We inspect vehicles hanging on an overhead line, in plants where people work beside the machines. We run the stations ourselves and pay for their repairs.
We need a six-axis collaborative arm on a floor pedestal, carrying an inspection camera.

1. Volume: 4,000 stations a year.
2. Reach 1,300 mm. Payload 12.5 kg, camera and its protection included.
3. Speed: 120°/s on the first two axes, 180°/s on the other four.
4. Every axis turns at least 300° either way, the elbow at least 140°. The camera's power and data lines must follow.
5. The tool returns to a taught point within ±0.1 mm.
6. The camera must get to points 2.1 m above the floor.
7. The arm alone weighs under 40 kg, so that two fitters can lift it. The whole station weighs under 110 kg.
8. It stands on no more than 320 x 320 mm of concrete floor, which may be 5 mm out of level.
9. The arm must also fit our existing mounts: four M8 threads on a 170 mm circle, and two 8 mm pins 120 mm apart on a line 10 mm off centre. The tool end follows ISO 9409-1-50-4-M6.
10. The camera is our standard one, with a 102 mm ring light, on 24 V and Ethernet. Its sides need shielding from knocks.
11. On a stop or a power cut the arm holds its load. A person must still be able to push the dead arm aside.
12. Contact at the tool is measured up to 100 N and 10 N m.
13. The arm is IP54, runs on 48 V and averages 350 W. The station plugs into 100 to 240 V.
14. A three-colour status light and a hand-held operating panel with a stop button belong to the station.
15. A fitter can change any joint on site with hand tools.

The designer's answer:

**What full stretch asks of the arm**

1. **Lengths.** An upper arm of 612.7 mm, a forearm of 571.55 and a last offset of 119.85 put the last axis 1,304 mm from the shoulder. The shoulder lies 920 + 180.7 = 1,101 mm above the floor, so the arm reaches up to about 2.4 m.

2. **Torques.** At the shoulder the payload asks 12.5 x 9.81 x 1.304 = 160 N m. The arm's own weight adds about 119 N m (estimated as 13 kg at 0.23 m, 4 kg at 0.86 m and 4.7 kg at 1.21 m). That is with the payload's centre of mass on the last axis. With it 150 mm ahead of the tool face and the tool stretched out too, its lever grows to 1.476 m: the shoulder then needs 300 N m and the elbow 143. The wrist figure is for that case.

| Joints | Needed | Rated | Peak |
|---|---|---|---|
| Shoulder (same module in the base) | 280 to 300 N m | 280 | 330 |
| Elbow | 122 to 143 N m | 130 | 150 |
| Wrists | 39 N m | 45 | 56 |

**A drive in every joint**

3. **Layout.** Motors in the pedestal with belts would lighten the arm. But the belts would have to pass joints that turn 300° either way, and changing one would open the whole arm. So each joint is a closed module with its own motor, gear, brake and board, in three sizes.

4. **Gear.** A planetary gear with 3 arcminutes of play would let the tool move 1,304 x 0.00087 = 1.1 mm, against ±0.1 mm allowed. A strain wave gear of 101:1 has almost no play. At 75 % efficiency the motors give 3.7, 1.7 and 0.6 N m x 101 x 0.75 = 280, 129 and 45 N m. They turn at 2,020 rpm in the large joints and 3,030 in the others. A crossed roller bearing carries the tipping load: 300 N m over the base's 113 mm roller circle is 2.7 kN a side.

5. **Angle.** A tube through the hollow motor shaft brings the output's angle back to a 19-bit encoder under the board. One step is 1,304 x 2π / 524,288 = 0.016 mm at full reach.

6. **Brake.** A plain friction brake needs a magnet that lifts the whole clamping spring, 320 N in the large joints. Here that spring always grips a toothed ring between two linings, and a small solenoid only draws a 6 mm pin against 2 N. The large clutch slips at 2 x 0.35 x 320 N x 18.5 mm = 4.1 N m, about 420 N m at the joint. It holds the 300 N m load, yet a hard push at full reach may move it. The price is that four teeth let the motor turn up to 90° before the pin catches: 0.9° at the joint. At full reach that is 20 mm from the shoulder alone, and about 33 mm with elbow and wrist added.

**Joining modules that a fitter can part**

7. **Couplings.** Axial screws reached from outside would need a flange beyond the 151 mm barrel. The six large couplings instead have 15° rims, wedged together by two clamp halves and two M5 screws under a rubber band. On the 92 mm wrists such a clamp would take 14 mm off a 46 mm radius, so eight radial M4 screws hold each of those four couplings.

8. **Housings.** At 24,000 a year in four shapes, they are die-cast in A380 with drafted hollows, then bored. The stator is shrunk in, so the housing carries off its heat. The elbow bend is sand cast in A356: its curved hollow is 107 mm across behind 62 mm openings, and no slide could draw out of it.

9. **Tubes.** The upper tube is 108 x 3 mm 6061-T6 and the forearm 86 x 2.5. Stress is low: 330 N m / 25,300 mm³ = 13 MPa, where 6061 beside a weld yields at about 115. The welds' fatigue life is to be tested. Sag decides. With about 200 N m in the upper tube the tool sinks some 0.8 mm; a 60 x 3 tube would let it sink about 5 mm.

**Cables across six turning joints**

10. **Arm wires.** Supply and data run from board to board through 16 mm bores, 13 mm in the wrists, and twist without slip rings. An average of 350 W at 48 V is 7.3 A, and three wires a pole carry 15 A.

11. **Camera cables.** M12 plugs don't pass a 13 mm bore, so two 5 mm cables run outside. They lie in a conduit along the tubes and cross each joint in its own loop.

**Tool end**

12. **Contact.** Gear friction would blur a reading from motor current. The tool flange therefore hangs on a 7075-T6 disc with three gauged beams, and floats 0.4 mm clear of its base. Stretched out and swung by the elbow at 180°/s, a full tool's centre sees 3.14² x 0.863 = 8.5 m/s². Its weight of 123 N, 107 N for that acceleration and 100 N of contact make 330 N. Crosswise to the tool the acceleration is 3.14² x 0.691 = 6.8 m/s² at most, or 85 N. With the tool's centre 150 mm ahead, the moment at the disc is 208 x 0.172 + 10 + 2 = 48 N m, which puts 2 x 48 / (3 x 0.024) = 1,330 N on the worst beam. At 12 x 8 mm that beam sees 1,330 x 6.75 / 128 = 70 MPa, a strain of 0.098 %. One 7 mm wide would reach 0.17 %, and I keep silicon gauges under 0.1 %.

13. **Guard.** A bent 3.04 mm stainless sheet fits between flange and camera, with a whole side to the left and right of body and ring light. Arms 14 mm wide and as deep as these sides would bend for good at about 44 N sideways on the tip. Of a whole side, some 81 mm of width bear a push on its far corner: 81 x 3.04² / 6 x 210 MPa / 103 mm = 250 N. The ring light stands 7 mm past the back's edge, so the sides widen beyond the bend and end 5 mm past the light.

**Pedestal**

14. **Column.** I take 1,900 N m for an emergency stop, over four times what the shoulder's clutch passes. A 150 mm square tube with a 6.35 mm wall sees about 16 MPa on its diagonal. Stiffness sets the size: 300 N m tilts its top by 0.14 mm over 1,300 mm, where a 100 mm tube would give over 0.4 mm.

15. **Foot.** A 280 mm plate stands on four M16 levelling screws at its corners. Four M12 anchors between them go about 80 mm into the concrete. The worst anchor pulls 1,900 N m / 0.324 m = 5.9 kN, which its approval must cover in the plant's concrete.

**Making**

- Die casting: housings, rear plates, brake plates.
- Forging, then machining: base, clamp halves.
- Turning: output flanges (7075-T6), motor shafts (42CrMo4, hardened and ground), tube ends, tool flange, tool base, sensor body.
- Sawing from tube: pedestal column, arm tubes.
- Moulding: polypropylene caps, rubber bands.
- Laser cutting: pedestal plates, box rails, light bracket, guard. The last two are also bent.
- Bought: gear sets, bearings, motors, encoders, solenoids, seals, control box with pendant, stack light, camera, conduit clips.

**Assembly and service**

1. Warm each housing and drop in its stator; fit shaft, rotor, rear plate and clutch.
2. Fit gear and output from the other end. Check the shaft's nose with a dial before the wave generator goes on.
3. Fit brake plate, encoders, solenoid and board.
4. Weld, coat, level and anchor the pedestal. Fit the lead to the base on the bench, then bolt the base on.
5. Join modules, tubes, elbow bend and tool flange from the base outward, feeding wires through. Close the couplings, then the caps.
6. Fit guard, camera, conduit, light, control box and pendant; calibrate.

For service, a cap comes off with three to six M3 screws and shows the board. A joint comes out by opening its couplings and unplugging its wires, once the arm beyond it is supported.

**Check against the brief**

- Volume: processes suit 4,000 a year; not costed.
- Reach: met, 1,304 mm.
- Payload: partly met. With its centre on the last axis, 12.5 kg takes all of the shoulder's rated torque. With the tool stretched out too, it is missed for long holds: shoulder and elbow need part of their peak torque, and the motors can hold only about 11 kg for long. At full reach the shoulder and elbow gears run above their catalogue rating for steady running, though under its peak. The planner eases acceleration there; gear life is to be tested. Does the buyer need over 11 kg there for long? Both joints then want larger motors and gears, and the arm's mass must be worked out anew against its 40 kg.
- Speed: met one joint at a time without load; with the full payload, to be tested. A full lift takes 300 x 2.09 / 0.75 = 840 W before motor losses; the supply passes 1,200 W for two seconds, but only 720 W without end. The planner makes joints that move together share it.
- Turning range: met by the joints, missed by the camera's cables. The joints turn 360°, the elbow 160°. The cable loops cover it for setting up only. Towards the ends some bend to an estimated 15 mm radius, where such cables want about 38 for endless flexing. The loops must be lengthened or guided wider; their room is to be worked out.
- Repeatability: to be tested.
- Height: met, 2.4 m.
- Mass: met, arm 33.5 kg and station about 93 kg, the pedestal's and camera's shares being estimates.
- Floor: met, 280 mm square. The screws let the plate down 7 mm and up 17.
- Mounts: met. The base has four holes for M8 on a 170 mm circle, and a hole and a slot for 8 mm pins, 120 mm apart and 10 mm off centre. The tool end has four M6 threads on a 50 mm circle and a 63 mm pilot.
- Camera shielding: met up to about 250 N sideways on a corner of the guard, 2.5 times the force to which contact is measured. A harder knock bends the guard for good.
- Camera supply: met but for the cable loops above; 24 V and Ethernet come from the control box.
- Holding: met from rest with new linings, after a drop of up to about 33 mm, or 41 mm at the centre of a tool stretched out too, before the pins catch, and more while the clutches slip to a stop. Once they have worn by 0.5 mm, a spring of 1.6 mm travel would leave the large clutch 320 x 1.1 / 1.6 = 220 N and about 290 N m, short of the 300 with the tool stretched out, and the elbow's would fall short likewise. Both therefore have springs of 3.2 mm travel. Their three turns of strip, 0.7 mm thick at most, are 2.1 mm high when flat and so fit the height of 3 mm. The large clutch keeps 320 x 2.7 / 3.2 = 270 N, about 350 N m. The elbow's keeps 145 x 2.7 / 3.2 = 122 N, about 160 N m against 143. As friction varies, that hold is to be tested with worn linings, and wear must be checked in service. Whether the pins catch at full speed is to be tested. In a power cut a battery in the control box lets the motors stop the arm and settle it on the pins; 1,200 W for two seconds take 0.7 Wh.
- Pushing a dead arm: to be tested, and sideways only. Against the clutches it takes about 420 / 1.3 = 320 N at full reach, more with the gear's friction, against its weight or nearer the shoulder. Halfway out it is 650 N, too much for a person. So a button on the pendant lets that battery draw the base joint's pin for 30 seconds: no weight rests on that joint. With an estimated 0.25 N m of drag at the motor, its gear and seals then still ask 0.25 x 101 / 0.75 = 34 N m. That is 26 N at full reach and 52 N halfway out, which is to be tested. The pendant must be in reach, and up or down the arm stays as hard to push as before. Must a person held down under the arm be able to lift it off? That is for the buyer to say. Shoulder and elbow then want a release too, and a way to bear the arm's weight meanwhile is to be worked out.
- Contact sensing: to be tested with the camera, which weighs about 2 kg with its guard, and with a full 12.5 kg tool. That tool's 123 N alone would exceed a range of 100 N, so the sensor is sized and its amplifiers are set for 330 N and 48 N m, which coarsens its reading. The controller takes the tool's weight off, and the planner keeps a full tool under 8.6 m/s², and under 6.9 m/s² crosswise to it. No joint turning alone at its full speed passes these limits.
- People beside the arm: not shown. The force of a blow or squeeze by arm, guard and tool must be measured against ISO/TS 15066 before people work beside it, and the speeds near people set by it.
- IP54 and average power: to be tested. Supply voltages: met, 48 V to the arm and 100 to 240 V into the control box.
- Status light, pendant and stop button: met, with red, amber and green tiers on the column and the button on the pendant.
- Joint change: met, with 2 mm, 4 mm and T20 keys for caps and couplings; the arm is then calibrated again. A new housing may need its bonded cable mounts replaced.

**Open points**

The model that follows still lacks these changes.

- Its release waits for: the camera's cable loops, and the buyer's answers on larger motors and gears and on lifting the dead arm.

design.py (build123d, millimetres) builds the pieces and their assembly, and ends with product, the parts list, where each made piece names the folder of its shop programs. Its other words: bodies: what moves as one, the first standing still; joins: how the copies of a body hold; joints: a tree, each at 0 in the pose drawn; stops: copies that meet at the end of a range; couples: gears, screws, belts and cables; cables: drawn only; order: each copy with the way it comes from, and how far; show: about six seconds of the product at work; stands: false if it is held, hung or bolted down; mounted: what a wall, door or bench holds; part_of: the larger machine; digs: goes into the ground; yearly: how many are made in a year; spec: the ratings, loads, sizes and flows of such a product; drives: what moves each axis; tools: tool points with their payload; harnesses: wires and cables with their ends, holds and runs, cut to length; tolerances: datums, sizes and fits that matter, by piece. Part 1 of 4:

FILE: design.py
"""Six-axis collaborative arm of 1300 mm reach and 12.5 kg payload, on a pedestal, with an inspection camera."""
from dataclasses import dataclass, replace
from functools import cache
from math import acos, asin, atan2, cos, degrees, hypot, radians, sin, tan

from build123d import *


# ---------------------------------------------------------------- axes
SHOULDER_HEIGHT = 180.7
SHOULDER_OFFSET = 176
UPPER_ARM = 612.7
ELBOW_OFFSET = 137
FOREARM = 571.55
WRIST_1_OFFSET = 174.15 - SHOULDER_OFFSET + ELBOW_OFFSET
WRIST_2_OFFSET = 119.85
WRIST_3_OFFSET = 116.55
POSE = {"base": 75, "shoulder": 36, "elbow": -83, "wrist 1": -120, "wrist 2": 16, "wrist 3": -14}  # the controller's angles
TURN_LIMIT, ELBOW_LIMIT = 360, 160  # set in software; the elbow's module turns 360 too, but the arm then runs into itself

# ---------------------------------------------------------------- fits and threads
LEAD_IN = 0.5  # chamfer on bores and spigots
EDGE = 0.3  # chamfer on thin rims
PILOT_PLAY = 0.02  # a side, off the spigot
# Three pilots with play lie between wave generator and rigid ring: rear plate, output bearing and ring. Their seats are H6, and the housing is warmed to fit them
GEAR_PLAY = 0.005  # a side, off each of these pilots
PRESS = 0.015  # a side, onto the shaft
BEARING_FIT = 0.006  # a side, onto the shaft: k5
SHRINK_FIT = 0.001  # of the diameter: a stator is still tight in the aluminium at 90 C
RETAINER_GAP = 0.015  # a side, round a bonded bearing ring
DOWEL_TIGHT, DOWEL_SLIP = 0.02, 0.03  # a reamer under a dowel's size, and one over
DOWEL_POSITION = 0.02
SEAL_GRIP, LIP_GRIP = 0.1, 0.15  # a side: a lip seal is drawn free, into its bore and its shaft
STOCK = 0.6  # on the machined faces of die castings
DRAFT = 1.5
PITCH = {2: 0.4, 2.5: 0.45, 3: 0.5, 4: 0.7, 5: 0.8, 6: 1, 8: 1.25, 12: 1.75, 16: 2}
FINE = 0.75  # pitch of the noses of solenoid and connector
CLEARANCE = {2: 2.4, 2.5: 2.9, 3: 3.4, 4: 4.5, 5: 5.5, 6: 6.6, 8: 8.5, 12: 13.5}
SUNK_HEAD = 2.24  # diameters, ISO 10642
COUNTERBORE = {3: 6, 4: 8, 5: 9.5, 8: 14}

# ---------------------------------------------------------------- couplings between the modules, under the black bands
FLAT_RING_T, WEAR_RING_T, SLIDE_RING_T = 1.7, 1, 0.5
BAND_DEPTH = 2.5  # from the skin to the wear ring's seat
BAND_PLAY = 0.3  # off the wear ring's width
BAND_GRIP, BAND_SQUEEZE = 0.9, 0.1  # the band is moulded so much smaller in its bore and wider than its groove, a side
VEE_ANGLE, VEE_HEIGHT = 15, 3  # clamp rims of the three large joints
VEE_SPIGOT, VEE_RECESS = 1.2, 1.5
NECK_WALL, NECK_ROOT = 4, 1  # a housing's wall behind its clamp rim, and the radius in both corners of every neck
CLAMP_SPLIT, CLAMP_EAR, CLAMP_POCKET, CLAMP_SCREW = 1.5, 5, 8.8, (5, 16)
CLAMP_LIP, CLAMP_FLOOR, CLAMP_ROOT = 0.8, 0.5, 0.5  # room over the neck and over the rims, and the radius in the groove's corners
LIP_BORE, LIP_R, LIP_END, LIP_FLOOR, LIP_SEAT = 40.5, 43.5, 4.7, 4.5, 38.3  # screwed lips of the wrists
LIP_SCREW, LIP_HEAD, LIP_HOLE, LIP_SUNK = (4, 8), 7.5, 4.2, 0.2
LIP_ANGLES = [22.5 + 45 * k for k in range(8)]

# ---------------------------------------------------------------- common to all joints
BEARING_W, BEARING_LAND, SEAL_W, WAVE_W, LEDGE = 7, 3, 4, 0.8, 1.5
HUB_LENGTH, GEAR_PILOT = 5, 2
O_RING, O_RING_W, O_RING_DEPTH = 1, 1.3, 0.75  # cord and groove: squeezed by a quarter
WEB_T, REAR_T, BRAKE_PLATE_T, REGISTER, BOARD_T = 4, 3.5, 4, 1.5, 1.6
BOARD_GAP, BOARD_EYE, LUG_RIB = 9, 16, 6
CHANNEL_W, MOTOR_NOTCH_W = 32, 26  # the wires' way past brake plate and board, and that of the motor's lead through the rear plate
REAR_SPIGOT, REAR_POST_D, PLATE_DOWEL, PLATE_DOWEL_STEP = 2.8, 7.4, (3, 8), 8  # the brake plate's dowels stand so far from a standoff
NOTCH_DEPTH, NOTCH_W = 6, 9  # and that of a read head's lead
EDGE_CLIP_Y, EDGE_CLIP_W, EDGE_CLIP_JAW, EDGE_CLIP_WALL = 11.5, 5, 3.5, 1.2
GRIP_LIP = 1  # of the grommet in a board's eye
BEND_CLIP_L, BEND_CLIP_W, BEND_CLIP_T, BEND_CLIP_D = 8, 13, 2, 3.8
SOLENOID_D, SOLENOID_H, SOLENOID_NOSE, SOLENOID_THREAD, SOLENOID_BOSS_D, SOLENOID_BOSS_H = 16, 20, 10, 8, 18, 3
SOLENOID_RIB_L, SOLENOID_RIB_W, SOLENOID_RIB_IN = 40, 10, 3  # a rib through the boss spreads the pin's blow over the plate
PIN_D, PIN_STROKE, PIN_GAP = 6, 3, 0.5  # pulled, the pin and its guide end so far above the teeth
BRAKE_TEETH, BRAKE_T, LINING_T, PRELOAD_T, CLUTCH_FLANGE, CLUTCH_FLAT, CLUTCH_PLAY = 4, 2, 0.8, 1.5, 1.6, 1, 0.1
CLIP_Z, CLIP_T, CLIP_W, CLIP_GROOVE, CLIP_DEPTH = 1.5, 0.8, 4, 0.9, 0.7  # the clutch's spiral retaining ring
SPRING_W = 4  # of the clutch spring's strip
READER_L, READER_W, READER_T, READER_HOLES, READER_GAP, READER_SCREW = 10, 16, 2.8, 11, 0.3, (2, 6)
READER_PEG, READER_PEGS = 2, 6
CODE_RING_H, CODE_RING_GAP, ANGLE_RING_H, ANGLE_RING_FOOT = 2.6, 0.6, 6, 0.4
FET_X, FET_PITCH, FET_H, MOTOR_LEGS = 6, 10.4, 1, 13.2  # a half bridge each side of the motor socket's legs, which lie so far behind its mouth
HEAT_RIB_W, HEAT_RIB_L, HEAT_PAD_T, HEAT_PAD_SQUEEZE = 5, 26, 1, 0.2
CAP_WALL, CAP_RECESS, CAP_RECESS_H, CAP_RECESS_DRAFT, CAP_BEAD = 2.2, 7.4, 20, 3, 4.5
CAP_BEVEL, CAP_CREASE, CAP_SHIFT = 36, 12, 2  # the three large caps: the slope of the bevel, the radius between it and the crown, and how far that lies toward the side port
GASKET_T, GASKET_SQUEEZE, CAP_GAP = 3, 1, 0.8  # the foam lies in a rebate of the cap, whose lip stays off the rim


@dataclass(eq=False)
class JointSize:
    """One size of joint module. Its origin is where its axis (z, toward the cap) meets the side port's (x)."""
    name: str
    family: str  # whose brake and encoder rings it takes
    radius: float
    wall: float
    blend: float  # between barrel and side port
    band: float
    out: float  # to the middle of the output's band
    port: float  # to the middle of the side port's band
    rim: float  # the sloping rim, on the axis
    rim_slope: float
    crown: float  # top of the cap, on the axis
    cap_slope: float
    cap_draft: float
    cap_flat: float  # radius of the crown inside its bevel; the wrists' caps have none
    cap_edge: float
    cap_circle: float
    cap_angles: tuple
    cap_standoffs: tuple
    frame: int  # of the strain wave gear
    flange_t: float
    flange_floor: float
    spline_r: float
    ring_r: float
    ring_pilot: float
    ring_t: float
    ring_circle: float
    ring_screw: tuple
    ring_count: int
    race_split: float  # between the rings of the crossed roller bearing
    race_r: float
    race_t: float
    brim_t: float
    gear_circle: float
    gear_screw: tuple
    gear_count: int
    gear_start: float
    cam_circle: float
    cam_screw: tuple
    cam_count: int
    front: tuple  # bearing: number, bore, outside
    rear: tuple
    front_seal: tuple  # bore, outside
    nose_seal: tuple
    tube_d: float
    steady: tuple  # the wire tube's bearing
    stator_d: float
    rotor_d: float
    stack: float
    coil: float
    post_circle: float
    post_angles: tuple
    post_screw: tuple
    post_dowel: float  # the rear plate's two dowels stand at this angle to either side
    hub_r: float
    lining_r: float
    brake_r: float
    spring: tuple  # of the clutch: fitted height, newtons there, and how much higher it is free
    angle_r: float  # of the output's code ring
    reader_angle: float
    socket_y: float
    socket_x: float
    motor_socket: tuple
    link: tuple  # the 48 V that it takes in: wires a pole, their size, amps without end
    link_d: float  # of that bundle
    motor_wire: str
    motor_amps: float
    skirt: float = 0  # wrist 1 reaches further past its gear

    def __post_init__(s):
        s.clamped = s.radius > 50
        s.seat_r = s.radius - BAND_DEPTH
        s.port_r = s.radius - 0.3
        s.vee_r = s.radius - 14
        s.neck_r = s.vee_r - VEE_HEIGHT
        s.pilot_r = s.neck_r - 1.5
        s.vee_root = s.band / 2 - 2.7
        s.vee_tip = s.vee_root - VEE_HEIGHT * tan(radians(VEE_ANGLE))
        s.clamp_y = s.radius - 8
        s.dowel = s.gear_screw[0]
        s.dowel_r = s.pilot_r - s.dowel + 0.5
        s.shoulder_x = s.port - s.band / 2
        # levels along the axis, from the output up
        s.mouth_z = -s.out + s.band / 2
        s.face_z = -s.out - (0 if s.clamped else LIP_FLOOR)
        s.ring_z = s.face_z + s.skirt + s.flange_t
        s.tube_z = s.ring_z - s.flange_t - HUB_LENGTH
        s.race_z = s.ring_z + s.ring_t
        s.cam_z = s.race_z + 1.5  # the wave generator's back
        s.brim_z = s.race_z + 0.5 + s.race_t
        s.web_z = s.brim_z + s.brim_t
        s.front_z = s.web_z + SEAL_W + 0.5
        s.stack_z = s.front_z + BEARING_W + LEDGE + 0.5 + s.coil
        s.rear_z = s.stack_z + s.stack + s.coil + 3
        s.hub_z = s.rear_z + REAR_T
        s.spring_z = s.hub_z + CLIP_Z + CLIP_T
        s.preload_z = s.spring_z + s.spring[0]
        s.brake_z = s.preload_z + PRELOAD_T + LINING_T
        s.clutch_z = s.brake_z + BRAKE_T + LINING_T  # under the hub's flange
        s.code_z = s.clutch_z + CLUTCH_FLANGE + 0.5
        s.plate_z = s.code_z + CODE_RING_H + CODE_RING_GAP
        s.post_z = s.plate_z + REGISTER
        s.deck_z = s.plate_z + BRAKE_PLATE_T
        s.solenoid_z = s.deck_z + SOLENOID_BOSS_H
        s.board_z = s.deck_z + BOARD_GAP
        s.gear_grip = s.gear_screw[1] - s.race_t - s.brim_t
        s.lug_z = s.web_z + s.gear_grip + 1.5 * s.gear_screw[0] + 1
        # radii
        s.plate_r = s.cap_circle + 4
        s.channel_x = s.plate_r - 10.5
        s.coil_r = (s.stator_d + s.rotor_d) / 4
        s.rotor_bore = s.front[1] - 1
        s.register_r = s.cap_circle - 2.8
        s.tube_end = s.steady[1]
        s.ring_seal, s.brim_seal = s.spline_r + 1.5, s.race_split + 1.5
        s.pin_x = s.brake_r + 0.5 + PIN_D / 2
        s.code_bore, s.code_r = 2 * s.hub_r - 2, s.hub_r + 2
        s.gear_angles = [s.gear_start + 360 / s.gear_count * k for k in range(s.gear_count)]
        s.ring_angles = [360 / s.ring_count * (k + 0.5 * s.clamped) for k in range(s.ring_count)]
        s.cam_angles = [360 / s.cam_count * k for k in range(s.cam_count)]
        s.rear_dowels = (s.post_dowel, 360 - s.post_dowel)
        s.deck_dowels = [side * (s.cap_angles[0] + degrees(PLATE_DOWEL_STEP / s.cap_circle)) for side in (1, -1)]


LARGE = JointSize(
    "Large", "Large", radius=75.5, wall=3.4, blend=6.5, band=13, out=87.2, port=SHOULDER_OFFSET - 87.2,
    rim=56, rim_slope=17, crown=93.5, cap_slope=5, cap_draft=2.5, cap_flat=59, cap_edge=10, cap_circle=66, cap_angles=(30, 90, 150, 210, 270, 330), cap_standoffs=(20, 15, 10, 10, 15, 20),
    frame=32, flange_t=11, flange_floor=6, spline_r=41, ring_r=55, ring_pilot=53.5, ring_t=14, ring_circle=49, ring_screw=(5, 30), ring_count=12,
    race_split=56.5, race_r=70, race_t=23, brim_t=4, gear_circle=64.5, gear_screw=(5, 35), gear_count=12, gear_start=0,
    cam_circle=21, cam_screw=(4, 12), cam_count=4, front=(6808, 40, 52), rear=(6805, 25, 37), front_seal=(45, 55), nose_seal=(25, 32),
    tube_d=19, steady=(2418, 18, 24), stator_d=94, rotor_d=65, stack=36, coil=6, post_circle=53, post_angles=(45, 135, 225, 315), post_screw=(3, 10), post_dowel=75,
    hub_r=16, lining_r=21, brake_r=24, spring=(3, 320, 3.2), angle_r=16, reader_angle=120,
    socket_y=28, socket_x=-32, motor_socket=(16, -41), link=(3, "AWG20 PTFE flex", 15), link_d=4, motor_wire="AWG16 silicone", motor_amps=15)
MEDIUM = JointSize(
    "Medium", "Large", radius=58.5, wall=3, blend=7, band=12, out=71, port=72,
    rim=40, rim_slope=21, crown=66, cap_slope=8, cap_draft=2.5, cap_flat=45, cap_edge=9, cap_circle=49, cap_angles=(45, 135, 225, 315), cap_standoffs=(10, 5, 5, 10),
    frame=25, flange_t=10, flange_floor=5, spline_r=31.5, ring_r=42.5, ring_pilot=40, ring_t=10, ring_circle=36, ring_screw=(3, 20), ring_count=16,
    race_split=43.5, race_r=54, race_t=16, brim_t=2.5, gear_circle=49.5, gear_screw=(4, 25), gear_count=12, gear_start=15,
    cam_circle=17.5, cam_screw=(3, 10), cam_count=4, front=(6806, 30, 42), rear=(6805, 25, 37), front_seal=(35, 45), nose_seal=(25, 32),
    tube_d=19, steady=(2418, 18, 24), stator_d=82, rotor_d=59, stack=20, coil=4, post_circle=47, post_angles=(30, 90, 150, 210, 270, 330), post_screw=(3, 10), post_dowel=120,
    hub_r=16, lining_r=21, brake_r=24, spring=(3, 145, 3.2), angle_r=16, reader_angle=155,
    socket_y=25, socket_x=-26, motor_socket=(10, -31), link=LARGE.link, link_d=LARGE.link_d, motor_wire="AWG18 silicone", motor_amps=10)
SMALL = JointSize(
    "Small", "Small", radius=46, wall=2.6, blend=9, band=10, out=WRIST_2_OFFSET - 61, port=61,
    rim=34.5, rim_slope=18, crown=54, cap_slope=4, cap_draft=DRAFT, cap_flat=0, cap_edge=7, cap_circle=37, cap_angles=(60, 180, 300), cap_standoffs=(8, 8, 8),
    frame=20, flange_t=9, flange_floor=5, spline_r=25.5, ring_r=35, ring_pilot=33, ring_t=7, ring_circle=30, ring_screw=(3, 16), ring_count=8,
    race_split=34.5, race_r=43.5, race_t=13, brim_t=2, gear_circle=40, gear_screw=(3, 20), gear_count=8, gear_start=0,
    cam_circle=14, cam_screw=(2.5, 8), cam_count=4, front=(6805, 25, 37), rear=(6804, 20, 32), front_seal=(28, 40), nose_seal=(20, 26),
    tube_d=16, steady=(6702, 15, 21), stator_d=60, rotor_d=37, stack=13, coil=4, post_circle=36.5, post_angles=(45, 135, 225, 315), post_screw=(3, 10), post_dowel=90,
    hub_r=13, lining_r=18, brake_r=20, spring=(2, 66, 1.6), angle_r=12, reader_angle=145,
    socket_y=20, socket_x=-19, motor_socket=(7, -20), link=(2, "AWG22 PTFE flex", 8), link_d=3, motor_wire="AWG20 silicone", motor_amps=4)
LONG = replace(SMALL, out=WRIST_1_OFFSET - SMALL.port, port=63, skirt=WRIST_1_OFFSET - WRIST_2_OFFSET)

# ---------------------------------------------------------------- base
BASE_R, BASE_KNEE, BASE_WAIST = 95, 22, 81
BASE_H = SHOULDER_HEIGHT - LARGE.out
BASE_BOLT_R, BASE_BOLT_ANGLES, BASE_BOLT_SEAT = 85, (45, 135, 225, 315), 18
BASE_PIN_X, BASE_PIN_Y, BASE_PIN_D, BASE_PIN_DEPTH, BASE_SLOT = -10, 60, 8.03, 9, 3
SCALLOP_Z, SCALLOP_R, SCALLOP_ANGLE = 26, 7.5, 53
HOLLOW_R, HOLLOW_TOP_R, HOLLOW_H, HOLLOW_BLEND = 88, 68, 74, 9.5
BOLT_LUG_AT, BOLT_LUG_R, PIN_LUG_R = 94, 21, 10
LUG_DRAFT = 2
CEILING_T, WIRE_ROOM_R, GLAND_D = 7, 45, 16
GLAND_FLANGE_D, GLAND_FLANGE_T = 28, 2
LEAD_D, LEAD_Z, LEAD_NOTCH = 8.6, 12, 14
BUSH_X, BUSH_L, BUSH_NECK, BUSH_LIP = -96.3, 15.5, 5, 1.5  # the lead's bush in the notch
CEILING_HOLES = [(x, y) for x in (-12, -34) for y in (-20, 20)]  # M4, each shut by its screw
FERRITE_D, FERRITE_L, FERRITE_X = 22, 28, -58
EARTH_Z, EARTH_RECESS, EARTH_FLOOR = 12, 14, 92.5

# ---------------------------------------------------------------- tubes and elbow bend
UPPER_TUBE_R, UPPER_TUBE_WALL = 54, 3
FORE_TUBE_R, FORE_TUBE_WALL = 43, 2.5
SPIGOT_L = 12
ROOT_W, ROOT_DEPTH = 2, 0.8  # a groove in the spigot, so that the seam's root stands free
SHOULDER_FLARE, ELBOW_FLARE, BEND_FLARE, WRIST_FLARE = 32, 20, 26, 20  # from the middle of the band to the tube
BEND_R, BEND_WALL, BEND_BORE, BEND_WEB = 59.5, 4.5, 31, 5
BEND_IN, BEND_OUT = ELBOW_OFFSET - MEDIUM.out, 70
BEND_CLIP_EYE = BEND_BORE - BEND_CLIP_T - BEND_CLIP_D / 2
UPPER_TUBE_L = UPPER_ARM - LARGE.port - SHOULDER_FLARE - MEDIUM.port - ELBOW_FLARE
FORE_TUBE_L = FOREARM - BEND_OUT - BEND_FLARE - LONG.port - WRIST_FLARE

# ---------------------------------------------------------------- tool flange, ISO 9409-1-50-4-M6; z from the tool face
TOOL_R, ISO_PILOT, ISO_STEP, ISO_RECESS, ISO_CIRCLE, ISO_ANGLES = 45, 63, 6.5, 31.5, 25, (45, 135, 225, 315)
ISO_SINK = 7.4  # countersinks of the four threads and the pin's hole
TOOL_BAND_Z = WRIST_3_OFFSET - SMALL.out
TOOL_BORE, FLOAT = 41.3, 0.4  # the flange floats round its base by this gap
TOOL_LIP_Z = TOOL_BAND_Z - LIP_FLOOR - 2.5
TOOL_COLLAR = 0.8  # of the base: it keeps the band's thrust off the sensor
FLOAT_SEAL, FLOAT_SEAL_GAP = (83, 86, 1.2), 0.8  # a soft ring shuts that gap
SENSOR_Z, SENSOR_T, SENSOR_HUB, SENSOR_RIM, BEAM_W = 17.5, 8, 17, 30.5, 12
BEAM_ANGLES, SENSOR_ANGLES = (60, 180, 300), (30, 90, 150, 210, 270, 330)
SENSOR_HUB_CIRCLE, SENSOR_RIM_CIRCLE, SENSOR_PILOT, SENSOR_SUNK = 12, 36, 6, 2
SENSOR_PIN, SENSOR_PIN_CIRCLE = (4, 14), 13
TOOL_FLOOR_Z, TOOL_FLOOR_T, TOOL_BOARD_GAP, TOOL_BOARD_R = 27, 6, 5, 36.5
SENSOR_TOP, TOOL_DECK = SENSOR_Z + SENSOR_T, TOOL_FLOOR_Z + TOOL_FLOOR_T
TOOL_POST_R, TOOL_POST_ANGLES = 29.5, (0, 120, 240)
BEAM_R, GAUGE_R, GAUGE_L, GAUGE_HOLE = 24, 20.5, 5, 6.5  # the gauges lie at the beams' roots, where these bend most
TOOL_SOCKET_Z, TOOL_SOCKET_SEAT = 45, 44.5
TIE_POST, TIE_POST_R, TIE_POST_ANGLE, TIE_Z = (3, 24), 3.2, -30, 50.5  # a pin in the tool base, to which the wires are tied on the axis
SLACK_R, SLACK_TURNS = 2.5, 4  # above the tie they lie in a loose helix, which takes the twist of wrist 3

# ---------------------------------------------------------------- pedestal
PEDESTAL_H = 920
FOOT_W, FOOT_T, FOOT_CORNER, FOOT_Z, FOOT_PITCH = 280, 19.05, 35, 17, 108
COLUMN_W, COLUMN_WALL, COLUMN_CORNER, WELD_LEG = 150, 6.35, 14, 6
TOP_D, TOP_T = 212, 15.5
TOP_PIN, TOP_PIN_DEPTH = (8, 16), 9
VENT_D = 40
PAD_D, PAD_H = 60, 10
COLUMN_Z = FOOT_Z + FOOT_T
COLUMN_L = PEDESTAL_H - TOP_T - COLUMN_Z
LEVELLERS = [(x * FOOT_PITCH, y * FOOT_PITCH) for x in (-1, 1) for y in (-1, 1)]
ANCHORS = [(FOOT_PITCH, 0), (0, FOOT_PITCH), (-FOOT_PITCH, 0), (0, -FOOT_PITCH)]
ANCHOR_Z = COLUMN_Z + 2.5
SHEET_T, SHEET_BEND = 3.04, 4
LIGHT_X, LIGHT_Z, LIGHT_D, LIGHT_BASE, LIGHT_TIER, LIGHT_TOP = 130, 717, 37, 45, 34, 10
BRACKET_W, BRACKET_DROP, BRACKET_HOLES = 40, 64, [(-7.5, -46), (7.5, -46), (0, -56)]
BRACKET_SEAT_D, BRACKET_EYE_X, BRACKET_EYE_D = 58, 22, 10
LIGHT_STUD, LIGHT_STUD_R, LIGHT_STUD_ANGLES, LIGHT_OUTLET = (3, 18), 14, (0, 120, 240), 14
GROMMET_ZS, GROMMET_HOLE, LIGHT_HOLE = (628, 150), 12, 12
SPARE_SCREWS = [(-45, 572), (45, 572)]
RAIL_ZS, RAIL_W, RAIL_T, RAIL_INNER, RAIL_OUTER = (514, 270), 48, 4.76, 45, 205
RAIL_EAR_W, RAIL_EAR_H = 45, 14

BOX_X, BOX_Y, BOX_Z = COLUMN_W / 2 + RAIL_T, 10, 238
BOX_D, BOX_W, BOX_H = 212, 440, 302
DOOR_GAP, DOOR_T = 7, 19
DOOR_SQUEEZE = 1  # the locked door squeezes its rubber seal by an eighth; the seal is drawn free
LOUVRE_W, LOUVRE_H, LOUVRE_T = 150, 146, 8
PENDANT_W, PENDANT_H, PENDANT_BROW, PENDANT_BACK, PENDANT_FACE = 304, 200, 28, 30, 12
PENDANT_Y, PENDANT_Z = -15, 50
HOOK_Y, HOOK_D, HOOK_L = PENDANT_H + PENDANT_BROW + 2, 7, 16
SCREEN_W, SCREEN_H = 260, 160
BOX_SOCKETS = {"network": (75, -170), "mains": (120, -110), "safety": (165, -110), "light": (60, -10), "arm": (60, 150), "pendant": (160, 60), "camera": (40, 90)}  # under the box

# ---------------------------------------------------------------- camera and its conduit; z from the tool face, x down
GUARD_W, GUARD_CORNER, GUARD_NOTCH, GUARD_K = 148, 16, (15, 64), 0.43
GUARD_SIDE, GUARD_DEPTHS = 128, (110, 75)  # a side's width at the bend, and its depth beside the ring light and the body
GUARD_FLARE, GUARD_REACH, GUARD_STEP = 12, 86, 50  # from this depth a side widens, to pass the ring light; it is deeper down to the step
CAMERA_W, CAMERA_D, CAMERA_FEET, CAMERA_TOP, CAMERA_END = 78, 60, 5, -60, 76
CAMERA_BOLTS, CAMERA_SCREWS, CAMERA_STAYS = [(-50, -24), (-50, 24)], [(52, -24), (52, 24)], [(-36, -34), (-36, 34)]
HOOD_D, HOOD_H, HOOD_Z = 102, 21, -46
CAMERA_PLUGS, LAMPS_Y = (-12, 6), 4
TAIL_W, TAIL_D, TAIL_L, LAMP_W, LAMP_L, LAMP_AT = 54, 26, 12, 18, 6, 4  # the camera's socket end, with a status lamp round each side
UPPER_STRAPS = [(179, -25), (340, -5), (516, 55)]  # along the link, and turned about it
FORE_STRAPS = [(193, -8), (324, 0), (490, 0)]
STRAP_W, STRAP_T, CONDUIT_D, CONDUIT_GAP, SADDLE_W, SADDLE_T = 9, 1.5, 24, 10, 18, 1.5
STRAP_HEAD_ANGLE, GUIDE_L, END_CLAMP_L = 245, 14, 36
ELBOW_CLIP_GAP, ELBOW_CLIP_TILT = 26, 35  # the last clip of the upper arm aims the conduit past the elbow's housing
CAMERA_CABLE_D = 5
PAD_W, PAD_L, PAD_T, EYE_H, EYE_L, EYE_WALL, EYE_STEM = 14, 10, 3, 11, 14, 1.5, 8  # bonded swivel mounts of the service loops
COLUMN_MOUNTS = {"column foot": (-50, 300, 0), "column middle": (-50, 520, 0), "column top": (-22, 862, 231)}  # on its back: x, z, swivel
ARM_MOUNTS = {"base housing": (87, -10, 162), "base neck": (92, 31, -88), "wrist 2 side": (212, -27, -85), "wrist 2 back": (90, -28, 92),
              "wrist 3 neck": (86, -99, 90), "wrist 3 housing": (-89, -31, 129), "tool flange": (-94, -95, 117)}  # round the axis, along it, swivel
GUARD_MOUNT = (40, -17)


# ================================================================ sketches and places
UP, DOWN = (Align.CENTER, Align.CENTER, Align.MIN), (Align.CENTER, Align.CENTER, Align.MAX)


def half_section(*corners):
    """A face to revolve about z. A corner is (r, z); a third number chamfers it, or rounds it if negative."""
    with BuildSketch() as sketch:
        with BuildLine():
            Polyline(*[corner[:2] for corner in corners], close=True)
        make_face()
        for r, z, size in (corner for corner in corners if len(corner) == 3):
            vertex = sketch.vertices().sort_by_distance((r, z, 0))[0]
            if size > 0:
                chamfer(vertex, size)
            else:
                fillet(vertex, -size)
    return Plane.XZ * sketch.face()


def ring_section(inner, outer, z0, z1):
    return half_section((inner, z0), (outer, z0), (outer, z1), (inner, z1))


def o_ring_groove(r, z, inward):
    """The section of a groove in the face at z."""
    return ring_section(r - O_RING_W / 2, r + O_RING_W / 2, *sorted((z, z + inward * O_RING_DEPTH)))


def polar(r, angle):
    return r * cos(radians(angle)), r * sin(radians(angle))


def around(r, angles, z=0, down=False):
    """Places on a circle, their z up or down."""
    return [Rot(0, 0, angle) * Pos(r, 0, z) * Rot(180 * down, 0, 0) for angle in angles]


def radial(r, angles, z=0):
    """Places on a circle, their z outward."""
    return [Rot(0, 0, angle) * Pos(r, 0, z) * Rot(0, 90, 0) for angle in angles]


def slope(length, angle=DRAFT):
    return length * tan(radians(angle))


def thread_depth(d, grip):
    return grip + 2 * PITCH[d]


def drill_depth(d, grip):
    return grip + 4 * PITCH[d]


@cache
def tapped_hole(d, grip):
    """A blind thread for a screw that goes in by grip, with the tap drill's end under it."""
    core, thread, drilled = (d - PITCH[d]) / 2, thread_depth(d, grip), drill_depth(d, grip)
    with BuildPart() as hole:
        revolve(half_section((0, 0), (d / 2, 0), (d / 2, -thread), (core, -thread), (core, -drilled), (0, -drilled - 0.6 * core)))
    return hole.part


def port_frame(s):
    """The side port's coupling: origin in the middle of the band, z outward."""
    return Pos(s.port, 0, 0) * Rot(0, 90, 0)


def rim_plane(s, lift=0):
    return Plane(Pos(0, 0, s.rim) * Rot(0, -s.rim_slope, 0)).offset(lift)


def socket_outside(s):
    """The receiving half of a coupling, from its end to the shoulder under the band."""
    if s.clamped:
        return [(s.vee_r, 0, EDGE), (s.vee_r, -s.vee_tip), (s.neck_r, -s.vee_root, -NECK_ROOT), (s.neck_r, -s.band / 2, -NECK_ROOT)]
    return [(LIP_R, LIP_END, EDGE), (LIP_R, -s.band / 2)]


def socket_inside(s):
    """The same half's pilot bore, from its floor to the end."""
    if s.clamped:
        return [(s.pilot_r, -VEE_RECESS), (s.pilot_r, 0, EDGE)]
    return [(LIP_BORE, -LIP_FLOOR), (LIP_BORE, LIP_END, LEAD_IN)]


def plug_outside(s):
    """The entering half of a coupling, from its end to its neck."""
    if s.clamped:
        spigot = s.pilot_r - PILOT_PLAY
        return [(spigot, -VEE_SPIGOT, EDGE), (spigot, 0), (s.vee_r, 0, EDGE), (s.vee_r, s.vee_tip), (s.neck_r, s.vee_root, -NECK_ROOT)]
    return [(LIP_BORE - PILOT_PLAY, -LIP_FLOOR, LEAD_IN)]


DOWEL_ANGLES, DOWEL_L, DOWEL_DEPTH = (0, 180), 10, 5


@cache
def dowel_hole(d, depth):
    """A reamed blind hole, with the drill's end under it."""
    core = d / 2 - 0.1
    with BuildPart() as hole:
        revolve(half_section((0, 0), (d / 2, 0), (d / 2, -depth), (core, -depth), (core, -depth - 0.6), (0, -depth - 0.6 - 0.6 * core)))
    return hole.part


def socket_holes(s):
    """What is drilled in the receiving half: two dowel holes, or eight countersunk screw holes."""
    sink = LIP_HEAD / 2 + LIP_SUNK
    with BuildPart() as holes:
        if s.clamped:
            with Locations(*around(s.dowel_r, DOWEL_ANGLES, -VEE_RECESS)):
                add(dowel_hole(s.dowel + DOWEL_SLIP, DOWEL_DEPTH + 0.5))
        else:
            with Locations(*radial(LIP_R + 0.5, LIP_ANGLES)):
                Cone(0, sink + 0.5, sink + 0.5, align=DOWN)
                Cylinder(LIP_HOLE / 2, 5, align=DOWN)
    return holes.part


def plug_holes(s):
    """What is drilled in the entering half: two dowel seats, or eight threads."""
    with BuildPart() as holes:
        if s.clamped:
            with Locations(*around(s.dowel_r, DOWEL_ANGLES, -VEE_SPIGOT, down=True)):
                add(dowel_hole(s.dowel - DOWEL_TIGHT, DOWEL_DEPTH))
        else:
            with Locations(*radial(LIP_BORE, LIP_ANGLES)):
                add(tapped_hole(LIP_SCREW[0], LIP_SCREW[1] - LIP_R + LIP_BORE))
    return holes.part


# ================================================================ the skin: housings, caps, base, tubes, bend
@cache
def housing_skin(s):
    """Barrel and side port, blended into each other, with stock on the three ends."""
    with BuildPart() as skin:
        Cylinder(s.radius, 4 * s.radius, rotation=(0, 0, 180))
        with BuildSketch(Plane.YZ):
            Circle(s.port_r)
        extrude(amount=s.shoulder_x + STOCK)
        fillet(skin.edges().filter_by(GeomType.BSPLINE), s.blend)
        split(bisect_by=Plane.XY.offset(s.mouth_z - STOCK), keep=Keep.TOP)
        split(bisect_by=rim_plane(s, STOCK), keep=Keep.BOTTOM)
    return skin.part


def room_r(s, z):
    """The barrel's drafted inside."""
    return s.radius - s.wall - slope(s.rim + slope(s.radius, s.rim_slope) - z, 1)


@cache
def motor_room(s):
    """The hollow from the cap's end: round the stator's sleeve, the bearing's boss, the screw lugs and the posts."""
    top, floor, sleeve_top = s.crown + 10, s.web_z + WEB_T, s.rear_z + STOCK
    boss_top, boss_r = s.front_z + BEARING_W + LEDGE, s.front[2] / 2 + 3.5
    bore, sleeve, lean = s.stator_d / 2 - STOCK, s.stator_d / 2 + 3, slope(sleeve_top - floor)
    with BuildPart() as lug:
        start, height = s.gear_circle if s is LARGE else sleeve + 0.5, s.lug_z - floor + 1
        width = 2 * s.gear_screw[0] + 0.4 + 2 * slope(height, 2)
        with BuildSketch(Plane.XY.offset(floor - 1)):
            SlotCenterPoint(((start + s.radius) / 2, 0), (start, 0), LUG_RIB if s is LARGE else width)
        extrude(amount=height - (s is LARGE), taper=2)
        if s is LARGE:  # a round boss, ribbed to the wall
            with Locations((start, 0, floor - 1)):
                Cone(width / 2 - 0.6, width / 2 - 0.6 - slope(height, 2), height, align=UP)
    with BuildPart() as post:
        end, height = s.post_circle if s.clamped else s.radius, sleeve_top - floor + 1
        with BuildSketch(Plane.XY.offset(floor - 1)):
            SlotCenterPoint((end / 2, 0), (end, 0), 2 * s.post_screw[0] + 0.2 + 2 * slope(height, 1))
        extrude(amount=height, taper=1)
        split(bisect_by=Plane.YZ.offset(sleeve - 2), keep=Keep.TOP)
    with BuildPart() as room:
        revolve(half_section(
            (0, boss_top), (boss_r, boss_top, -1), (boss_r + slope(boss_top - floor, 3), floor, -1),
            (bore - lean, floor, -1), (bore, sleeve_top), (sleeve, sleeve_top), (sleeve + lean, floor, -1),
            (room_r(s, floor), floor, -1), (room_r(s, top), top), (0, top)))
        posts = s.post_angles + s.rear_dowels
        lugs = [Rot(0, 0, angle) * lug.part for angle in s.gear_angles if s.clamped or angle not in posts]
        add(lugs + [Rot(0, 0, angle) * post.part for angle in posts], mode=Mode.SUBTRACT)
    return room.part


@cache
def gear_room(s):
    """The hollow from the output's end, as cast."""
    start, roof, boss_top = s.mouth_z - STOCK - 1, s.web_z - STOCK, s.front_z + BEARING_W + LEDGE
    mouth, eye = s.race_r - 0.4, s.front[2] / 2 - 1.5
    with BuildPart() as room:
        revolve(half_section((0, start), (mouth, start), (mouth - slope(roof - start, 0.7 if s is LARGE else DRAFT), roof, -1), (eye, roof, -1),
                             (eye - slope(boss_top - roof, 2.5), boss_top), (0, boss_top)))
    return room.part


@cache
def port_collar(s):
    """The ring that the side port's coupling is turned from."""
    r, end = socket_outside(s)[0][:2]
    with BuildPart() as collar:
        revolve(half_section((0, -s.band / 2), (r + 0.4 + slope(end + s.band / 2), -s.band / 2), (r + 0.4, end + STOCK), (0, end + STOCK)))
    return port_frame(s) * collar.part


@cache
def port_room(s):
    """The hollow from the side port: a window above the gear's lugs, and on the large sizes a groove round the collar."""
    top, sill = s.crown + 10, s.lug_z + 1.5
    end, bore = (STOCK + 1, s.pilot_r - (0.3 if s is LARGE else 0.5)) if s.clamped else (LIP_END + STOCK + 1, LIP_BORE - 0.4)
    seat, throat, draft = (STOCK - VEE_RECESS, s.neck_r - NECK_WALL, 0.7) if s.clamped else (STOCK - LIP_FLOOR, LIP_SEAT, 1)  # the pilot bore's floor
    wall = [(bore - slope(end - seat, 1), seat), (throat, seat), (throat - slope(s.port + seat, draft), -s.port)]
    with BuildPart() as barrel:
        revolve(half_section((0, -top), (s.radius, -top), (s.radius, sill - 0.2), (room_r(s, sill), sill), (room_r(s, top), top), (0, top)))
    with BuildPart() as lugs:  # for the dowels
        with BuildSketch(Plane.YZ.offset(-1)):
            with PolarLocations(s.dowel_r + 3, 2, 90):
                SlotCenterToCenter(6, s.dowel + 3 + 2 * slope(s.port, 1))
        extrude(amount=s.port + end + 2, taper=1)
        Cylinder(bore + 1, 3 * s.port, rotation=(0, 90, 0), mode=Mode.INTERSECT)
    with BuildPart() as room:
        if s.clamped:
            mouth, bottom = STOCK - s.band / 2, 0.4 * s.radius - s.port
            inner, outer, lean = s.vee_r + 0.7, s.port_r - s.wall, slope(mouth - bottom, 0.7)
            revolve(port_frame(s) * half_section((inner, mouth), (outer, mouth), (outer - lean, bottom), (inner + lean, bottom)), Axis.X)
            Cylinder(s.radius + 0.2, 2 * top, rotation=(0, 0, 180), mode=Mode.SUBTRACT)
        revolve(port_frame(s) * half_section((0, end), (bore, end), *wall, (0, -s.port)), Axis.X)
        add([Rot(0, 0, 180) * barrel.part] + [lugs.part] * s.clamped, mode=Mode.SUBTRACT)
        if s is LARGE:  # its dowel holes are cored
            with Locations(*[port_frame(s) * at for at in around(s.dowel_r, DOWEL_ANGLES, end)]):
                Cone(s.dowel / 2 - 0.7, s.dowel / 2 - 0.2, s.port + end - s.radius + 2, align=DOWN)
    return room.part


@cache
def housing_casting(s):
    with BuildPart() as casting:
        add([housing_skin(s), port_collar(s)])
        add([port_room(s), gear_room(s)], mode=Mode.SUBTRACT)
        add(motor_room(SMALL if s.skirt else s), mode=Mode.SUBTRACT)
    return casting.part


def gear_seats(s):
    """Bored in one chucking: seats of the gear and the lip seal, the front bearing's bond gap and centring land, and the eye that the stator's seat is bored true to."""
    seal, bearing, ledge = s.front_seal[1] / 2, s.front[2] / 2, s.front_z + BEARING_W
    bond, land, eye = bearing + RETAINER_GAP, ledge - BEARING_LAND, bearing - LEDGE
    return [(s.radius + 1, s.mouth_z), (s.race_r, s.mouth_z, LEAD_IN), (s.race_r, s.web_z), (seal, s.web_z, LEAD_IN), (seal, s.web_z + SEAL_W),
            (bond, s.web_z + SEAL_W, LEAD_IN), (bond, land - LEAD_IN), (bearing, land), (bearing, ledge), (eye, ledge), (eye, ledge + LEDGE + 1)]


def stator_seat(s, stock=0):
    """Bored from the cap's end: the face under the rear plate, and the stator's seat."""
    edge, r = min(s.post_circle + 6, s.plate_r + 0.8), s.stator_d / 2 - stock
    return [(edge, s.rear_z + 2), (edge, s.rear_z), (r, s.rear_z, LEAD_IN + stock), (r, s.stack_z), (r - 3, s.stack_z)]


def make_housing(s):
    """Die-cast T housing: the motor's case, and the link from this joint's axis to the next coupling."""
    gear, stator, inside = gear_seats(s), stator_seat(s), socket_inside(s)
    gear_threads = [at * tapped_hole(s.gear_screw[0], s.gear_grip) for at in around(s.gear_circle, s.gear_angles, s.web_z, down=True)]
    post_threads = [at * tapped_hole(s.post_screw[0], s.post_screw[1] - REAR_T) for at in around(s.post_circle, s.post_angles, s.rear_z)]
    dowel_seats = [at * dowel_hole(PLATE_DOWEL[0] - DOWEL_TIGHT, DOWEL_DEPTH) for at in around(s.post_circle, s.rear_dowels, s.rear_z)]
    with BuildPart() as turned:
        revolve(half_section(*gear, (0, gear[-1][1]), (0, s.mouth_z - 2), (gear[0][0], s.mouth_z - 2)))
        revolve(half_section(*stator, (stator[-1][0], stator[0][1])))
        revolve(port_frame(s) * half_section((0, inside[0][1]), *inside, *socket_outside(s), (s.radius + 1, -s.band / 2), (s.radius + 1, 10), (0, 10)), Axis.X)
    with BuildPart() as housing:
        add(housing_casting(s))
        split(bisect_by=rim_plane(s), keep=Keep.BOTTOM)
        add(turned.part, mode=Mode.SUBTRACT)
        add([port_frame(s) * socket_holes(s), *gear_threads, *post_threads, *dowel_seats], mode=Mode.SUBTRACT)
    return housing.part


@cache
def cap_dome(s, inset=0):
    """The cap's drafted barrel under its tilted crown, bevelled or rounded; it runs on below the rim."""
    low, top = s.rim - slope(s.radius, s.rim_slope) - 5, Pos(0, 0, s.crown - inset) * Rot(0, -s.cap_slope, 0)
    flat, far = s.cap_flat - slope(inset, CAP_BEVEL / 2), 1.5 * s.radius
    with BuildPart() as dome:
        with Locations((0, 0, low)):
            Cone(s.radius + 0.3 - inset, s.radius + 0.3 - inset - slope(s.crown + 10 - low, s.cap_draft), s.crown + 10 - low, align=UP)
        if s.cap_flat:
            crown = half_section((0, 0), (flat, 0, inset - CAP_CREASE), (far, -slope(far - flat, CAP_BEVEL)), (far, -far), (0, -far))
            middle = top * Pos(CAP_SHIFT, 0, 0) * Rot(0, 0, 180)
            revolve(middle * crown, middle.z_axis, mode=Mode.INTERSECT)
            fillet(dome.edges().filter_by(GeomType.BSPLINE), s.cap_edge - inset)
        else:
            split(bisect_by=Plane(top), keep=Keep.BOTTOM)
            fillet(dome.faces().sort_by(Axis.Z)[-1].edges(), s.cap_edge - inset)
    return dome.part


def cap_posts(s):
    """The standoffs on the board: place and length."""
    return list(zip(around(s.cap_circle, s.cap_angles, s.board_z + BOARD_T), s.cap_standoffs))


def cap_seats(s, lift=0):
    """Where the cap bears on them."""
    return [at * Pos(0, 0, length + lift) for at, length in cap_posts(s)]


def cap_notch(width):
    """A drafted slot from a screw outward."""
    with BuildPart() as notch:
        with BuildSketch(Plane.XY.offset(CAP_RECESS_H)):
            SlotCenterPoint((CAP_RECESS, 0), (0, 0), width + 2 * slope(CAP_RECESS_H, CAP_RECESS_DRAFT))
        extrude(amount=-CAP_RECESS_H, taper=CAP_RECESS_DRAFT)
    return notch.part


@cache
def cap_outside(s):
    """Dome, bead and screw recesses, still solid. In a bevel the recesses are notches, open outward above the bead."""
    seat, stretch = rim_plane(s, CAP_GAP), 1 / cos(radians(s.rim_slope))
    with BuildPart() as recesses:
        if s.cap_flat:
            add([at * cap_notch(CAP_RECESS) for at in cap_seats(s, CAP_WALL)])
            split(bisect_by=seat.offset(CAP_BEAD + EDGE), keep=Keep.TOP)
        with Locations(*cap_seats(s, CAP_WALL)):
            Cone(CAP_RECESS / 2, CAP_RECESS / 2 + slope(CAP_RECESS_H, CAP_RECESS_DRAFT), CAP_RECESS_H, align=UP)
    with BuildPart() as cap:
        for rise, proud in ((-0.5, 1.7), (1.6, 1.6), (3, 1.1), (4, 0.2), (CAP_BEAD, -2)):
            with BuildSketch(Plane(Pos(0, 0, rise) * seat.location)):
                Ellipse((s.radius + proud) * stretch, s.radius + proud)
        loft(ruled=True)
        add(cap_dome(s))
        split(bisect_by=seat, keep=Keep.TOP)
        add(recesses.part, mode=Mode.SUBTRACT)
    return cap.part


@cache
def cap_inside(s):
    """The cap's hollow, less the bosses that bear on the standoffs, with the gasket's rebate and the screws' holes."""
    stretch = 1 / cos(radians(s.rim_slope))
    with BuildPart() as room:
        add(cap_dome(s, CAP_WALL))
        add([at * cap_notch(CAP_RECESS + 3) for at in cap_seats(s)], mode=Mode.SUBTRACT)
        for lift, proud in ((CAP_GAP, 0.9), (GASKET_T - GASKET_SQUEEZE, 0.35)):
            with BuildSketch(rim_plane(s, lift)):
                Ellipse((s.radius + proud) * stretch, s.radius + proud)
        loft(ruled=True)
        with Locations(*cap_seats(s)):
            Cylinder(CLEARANCE[3] / 2, CAP_WALL, align=UP)
    return room.part


def make_cap(s):
    with BuildPart() as cap:
        add(cap_outside(s))
        add(cap_inside(s), mode=Mode.SUBTRACT)
    return cap.part


def make_gasket(s):
    """Lies on the housing's sloping rim."""
    stretch, outer, inner = 1 / cos(radians(s.rim_slope)), s.radius + 0.3, s.radius - 2.8
    with BuildPart() as gasket:
        with BuildSketch():
            Ellipse(outer * stretch, outer)
            Ellipse(inner * stretch, inner, mode=Mode.SUBTRACT)
        extrude(amount=GASKET_T)
    return gasket.part


def make_flat_ring(s):
    """The black band that closes a coupling."""
    inner, outer, half = s.seat_r + WEAR_RING_T - BAND_GRIP, s.seat_r + WEAR_RING_T + FLAT_RING_T, s.band / 2 + BAND_SQUEEZE
    with BuildPart() as ring:
        revolve(half_section((inner, -half), (outer, -half, -0.5), (outer, half, -0.5), (inner, half)))
    return ring.part


WEAR_RING_ARC, SLIDE_RING_ARC = 359, 359.5


def make_wear_ring(s):
    """A PTFE strip, wrapped round the coupling under the band."""
    half = (s.band - BAND_PLAY) / 2
    with BuildPart() as ring:
        revolve(ring_section(s.seat_r, s.seat_r + WEAR_RING_T, -half, half), revolution_arc=WEAR_RING_ARC)
    return ring.part

def make_slide_ring(s):
    """A slit PTFE washer; the band presses it on the housing's turning face."""
    with BuildPart() as ring:
        revolve(ring_section(s.seat_r + WEAR_RING_T + 0.05, s.radius, 0, SLIDE_RING_T), revolution_arc=SLIDE_RING_ARC)
    return ring.part


def scallop_outline():
    """A bolt's recess in the cone: a vee with a round bottom, opening outward along x."""
    tangent = Vector(BASE_BOLT_R, 0) + Vector(*polar(SCALLOP_R, 90 + SCALLOP_ANGLE))
    end = tangent + Vector(*polar(34, SCALLOP_ANGLE))
    with BuildSketch() as sketch:
        with BuildLine():
            Polyline(tangent, end, (end.X, -end.Y), (tangent.X, -tangent.Y))
            ThreePointArc((tangent.X, -tangent.Y), (BASE_BOLT_R - SCALLOP_R, 0), tangent)
        make_face()
    return sketch.face()


@cache
def base_hollow():
    """Forged in from below, round the lugs of bolts and pins."""
    lean, wider = (HOLLOW_R - HOLLOW_TOP_R) / HOLLOW_H, slope(HOLLOW_H + 1, LUG_DRAFT)
    with BuildPart() as lugs:
        with BuildSketch():
            with Locations(*around(BOLT_LUG_AT, BASE_BOLT_ANGLES)):
                Circle(BOLT_LUG_R + wider)
            with Locations((BASE_PIN_X, BASE_PIN_Y + 30), (BASE_PIN_X, -BASE_PIN_Y - 30)):
                SlotCenterToCenter(60, 2 * (PIN_LUG_R + wider), rotation=90)
        extrude(amount=HOLLOW_H + 22, taper=LUG_DRAFT)
    with BuildPart() as hollow:
        revolve(half_section((0, -20), (HOLLOW_R + 20 * lean, -20), (HOLLOW_TOP_R, HOLLOW_H), (0, HOLLOW_H)))
        add(Pos(0, 0, HOLLOW_H + 1) * Rot(180, 0, 0) * lugs.part, mode=Mode.SUBTRACT)
        corners = [e for e in hollow.edges() if e.center().Z > -19 and not (e.geom_type == GeomType.LINE and (abs(e.center().Y) < 1 or abs(e.tangent_at().Z) > 0.99))]
        fillet(corners, HOLLOW_BLEND)
    return hollow.part


def base_section():
    s = LARGE
    coupling = [(c[0], c[1] + BASE_H, *c[2:]) for c in socket_inside(s) + socket_outside(s)]
    return half_section((0, 0), (0, HOLLOW_H + CEILING_T), (WIRE_ROOM_R, HOLLOW_H + CEILING_T, -2), (WIRE_ROOM_R, BASE_H - VEE_RECESS, LEAD_IN), *coupling,
                        (s.radius, BASE_H - s.band / 2, EDGE), (s.radius, BASE_WAIST, -25), (BASE_R, BASE_KNEE, -20), (BASE_R, 0, LEAD_IN))


def make_base():
    with BuildPart() as base:
        revolve(base_section())
        add([base_hollow(), Pos(0, 0, BASE_H) * socket_holes(LARGE)], mode=Mode.SUBTRACT)
        extrude([Pos(0, 0, SCALLOP_Z) * Rot(0, 0, angle) * scallop_outline() for angle in BASE_BOLT_ANGLES], amount=BASE_H, dir=(0, 0, 1), mode=Mode.SUBTRACT)
        with Locations(*around(BASE_BOLT_R, BASE_BOLT_ANGLES, SCALLOP_Z)):
            CounterBoreHole(CLEARANCE[8] / 2, COUNTERBORE[8] / 2, SCALLOP_Z - BASE_BOLT_SEAT, SCALLOP_Z)
        add(Pos(BASE_PIN_X, BASE_PIN_Y) * Rot(180, 0, 0) * dowel_hole(BASE_PIN_D, BASE_PIN_DEPTH), mode=Mode.SUBTRACT)
        with BuildSketch():
            with Locations((BASE_PIN_X, -BASE_PIN_Y)):
                SlotCenterToCenter(BASE_SLOT, BASE_PIN_D, rotation=90)
        extrude(amount=BASE_PIN_DEPTH, mode=Mode.SUBTRACT)
        with Locations((-BASE_R, 0, 0)):
            Box(30, LEAD_NOTCH, 2 * LEAD_Z + LEAD_NOTCH, mode=Mode.SUBTRACT)
        with Locations((0, 0, HOLLOW_H)):
            Cylinder(GLAND_D / 2, CEILING_T, align=UP, mode=Mode.SUBTRACT)
            with Locations(*CEILING_HOLES):
                Cylinder(2, CEILING_T, align=UP, mode=Mode.SUBTRACT)
        with Locations(*radial(EARTH_FLOOR, [0], EARTH_Z)):
            Cylinder(EARTH_RECESS / 2, 5, align=UP, mode=Mode.SUBTRACT)
            Cylinder(2.5, 12, align=DOWN, mode=Mode.SUBTRACT)
    return base.part


def make_tube_end(s, tube_r, wall, length):
    """A tube's flared end: the entering half of a coupling at z = 0, a cone, and a spigot in the tube."""
    plug, shoulder, land = plug_outside(s), s.band / 2, s.band / 2 + 2
    spigot, foot = tube_r - wall - 0.15, min(land + 0.8 * (s.port_r - tube_r) + 2, length - 4)
    bore = s.dowel_r - s.dowel if s.clamped else LIP_BORE - 10
    inner = spigot - 3
    inside = [(inner, length + SPIGOT_L, LEAD_IN), (inner, shoulder + 4, -2), (bore, shoulder + 4, 1)] if inner > bore + 3 else [(bore, length + SPIGOT_L, 1)]
    root = (s.neck_r, shoulder, -NECK_ROOT) if s.clamped else (plug[-1][0], shoulder)
    with BuildPart() as end:
        revolve(half_section((bore, plug[0][1], 1), *plug, root, (s.port_r, shoulder, EDGE), (s.port_r, land, -3), (tube_r, foot, -7),
                             (tube_r, length), (spigot - ROOT_DEPTH, length), (spigot - ROOT_DEPTH, length + ROOT_W), (spigot, length + ROOT_W),
                             (spigot, length + SPIGOT_L, 1), *inside))
        add(plug_holes(s), mode=Mode.SUBTRACT)
    return end.part


def make_shoulder_flare():
    return make_tube_end(LARGE, UPPER_TUBE_R, UPPER_TUBE_WALL, SHOULDER_FLARE)


def make_elbow_flare():
    return make_tube_end(MEDIUM, UPPER_TUBE_R, UPPER_TUBE_WALL, ELBOW_FLARE)


def make_bend_flare():
    return make_tube_end(MEDIUM, FORE_TUBE_R, FORE_TUBE_WALL, BEND_FLARE)


def make_wrist_flare():
    return make_tube_end(SMALL, FORE_TUBE_R, FORE_TUBE_WALL, WRIST_FLARE)


def make_upper_tube():
    with BuildPart() as tube:
        revolve(ring_section(UPPER_TUBE_R - UPPER_TUBE_WALL, UPPER_TUBE_R, 0, UPPER_TUBE_L))
    return tube.part


def make_forearm_tube():
    with BuildPart() as tube:
        revolve(ring_section(FORE_TUBE_R - FORE_TUBE_WALL, FORE_TUBE_R, 0, FORE_TUBE_L))
    return tube.part


BEND_ENDS = [Pos(0, 0, BEND_IN), Pos(BEND_OUT, 0, 0) * Rot(0, 90, 0)]


def bend_body(r, short):
    """A quarter turn of radius r that stops short of the middle of each band."""
    with BuildPart() as body:
        with BuildSketch(Plane.XY.offset(BEND_R).rotated((0, 0, 45))):
            Circle(r)
        revolve(axis=Axis((BEND_R, 0, BEND_R), (0, -1, 0)), revolution_arc=90)
        for face in body.faces().filter_by(GeomType.PLANE):
            extrude(face, amount=20)
        for end in BEND_ENDS:
            split(bisect_by=Plane(end).offset(-short), keep=Keep.BOTTOM)
    return body.part


@cache
def bend_core():
    """The bend's hollow, with a bore out through each end."""
    with BuildPart() as core:
        add(bend_body(MEDIUM.port_r - BEND_WALL, MEDIUM.band / 2 + BEND_WEB))
        with Locations(*[end * Pos(0, 0, -15) for end in BEND_ENDS]):
            Cylinder(BEND_BORE, 45, align=UP)
    return core.part


def make_elbow_bend():
    """Cast quarter bend between the elbow's output (z) and the forearm (x)."""
    s = MEDIUM
    with BuildPart() as bend:
        add(bend_body(s.port_r, s.band / 2))
        for end in BEND_ENDS:
            revolve(end * half_section((0, -VEE_RECESS), *socket_inside(s), *socket_outside(s), (s.vee_r, -s.band / 2), (0, -s.band / 2 - BEND_WEB)), end.z_axis)
            add(end * socket_holes(s), mode=Mode.SUBTRACT)
        add(bend_core(), mode=Mode.SUBTRACT)
    return bend.part


def make_tool_flange():
    """A cup that floats on the force sensor's rim. Its face is ISO 9409-1-50-4-M6."""
    shoulder, ledge = TOOL_BAND_Z - SMALL.band / 2 - TOOL_COLLAR - FLOAT, TOOL_LIP_Z - FLOAT_SEAL_GAP
    with BuildPart() as flange:
        revolve(half_section(
            (0, ISO_STEP), (ISO_RECESS / 2, ISO_STEP), (ISO_RECESS / 2, 0, LEAD_IN), (ISO_PILOT / 2 - 0.01, 0, LEAD_IN), (ISO_PILOT / 2 - 0.01, ISO_STEP),
            (TOOL_R, ISO_STEP, 2), (TOOL_R, shoulder, EDGE), (LIP_R + FLOAT, shoulder, EDGE),
            (LIP_R + FLOAT, ledge), (TOOL_BORE, ledge, 0.2),
            (TOOL_BORE, SENSOR_Z), (SENSOR_RIM, SENSOR_Z), (SENSOR_RIM, SENSOR_Z - 3), (0, SENSOR_Z - 3)))
        with Locations(*around(ISO_CIRCLE, ISO_ANGLES, down=True)):
            add(tapped_hole(6, 8), mode=Mode.SUBTRACT)
        with Locations(*around(ISO_CIRCLE, [0], down=True)):
            add(dowel_hole(6, 6.5), mode=Mode.SUBTRACT)
        with Locations(*around(ISO_CIRCLE, (0, *ISO_ANGLES))):
            Cone(ISO_SINK / 2, ISO_SINK / 2 - 1, 1, align=UP, mode=Mode.SUBTRACT)
        with Locations(*around(SENSOR_RIM_CIRCLE, SENSOR_ANGLES, SENSOR_Z)):
            add(tapped_hole(4, 6), mode=Mode.SUBTRACT)
        with Locations(*radial(TOOL_SOCKET_SEAT, [0], TOOL_SOCKET_Z)):
            Cylinder(6, 2, align=UP, mode=Mode.SUBTRACT)
            Cylinder(4, 5, align=DOWN, mode=Mode.SUBTRACT)
    return flange.part
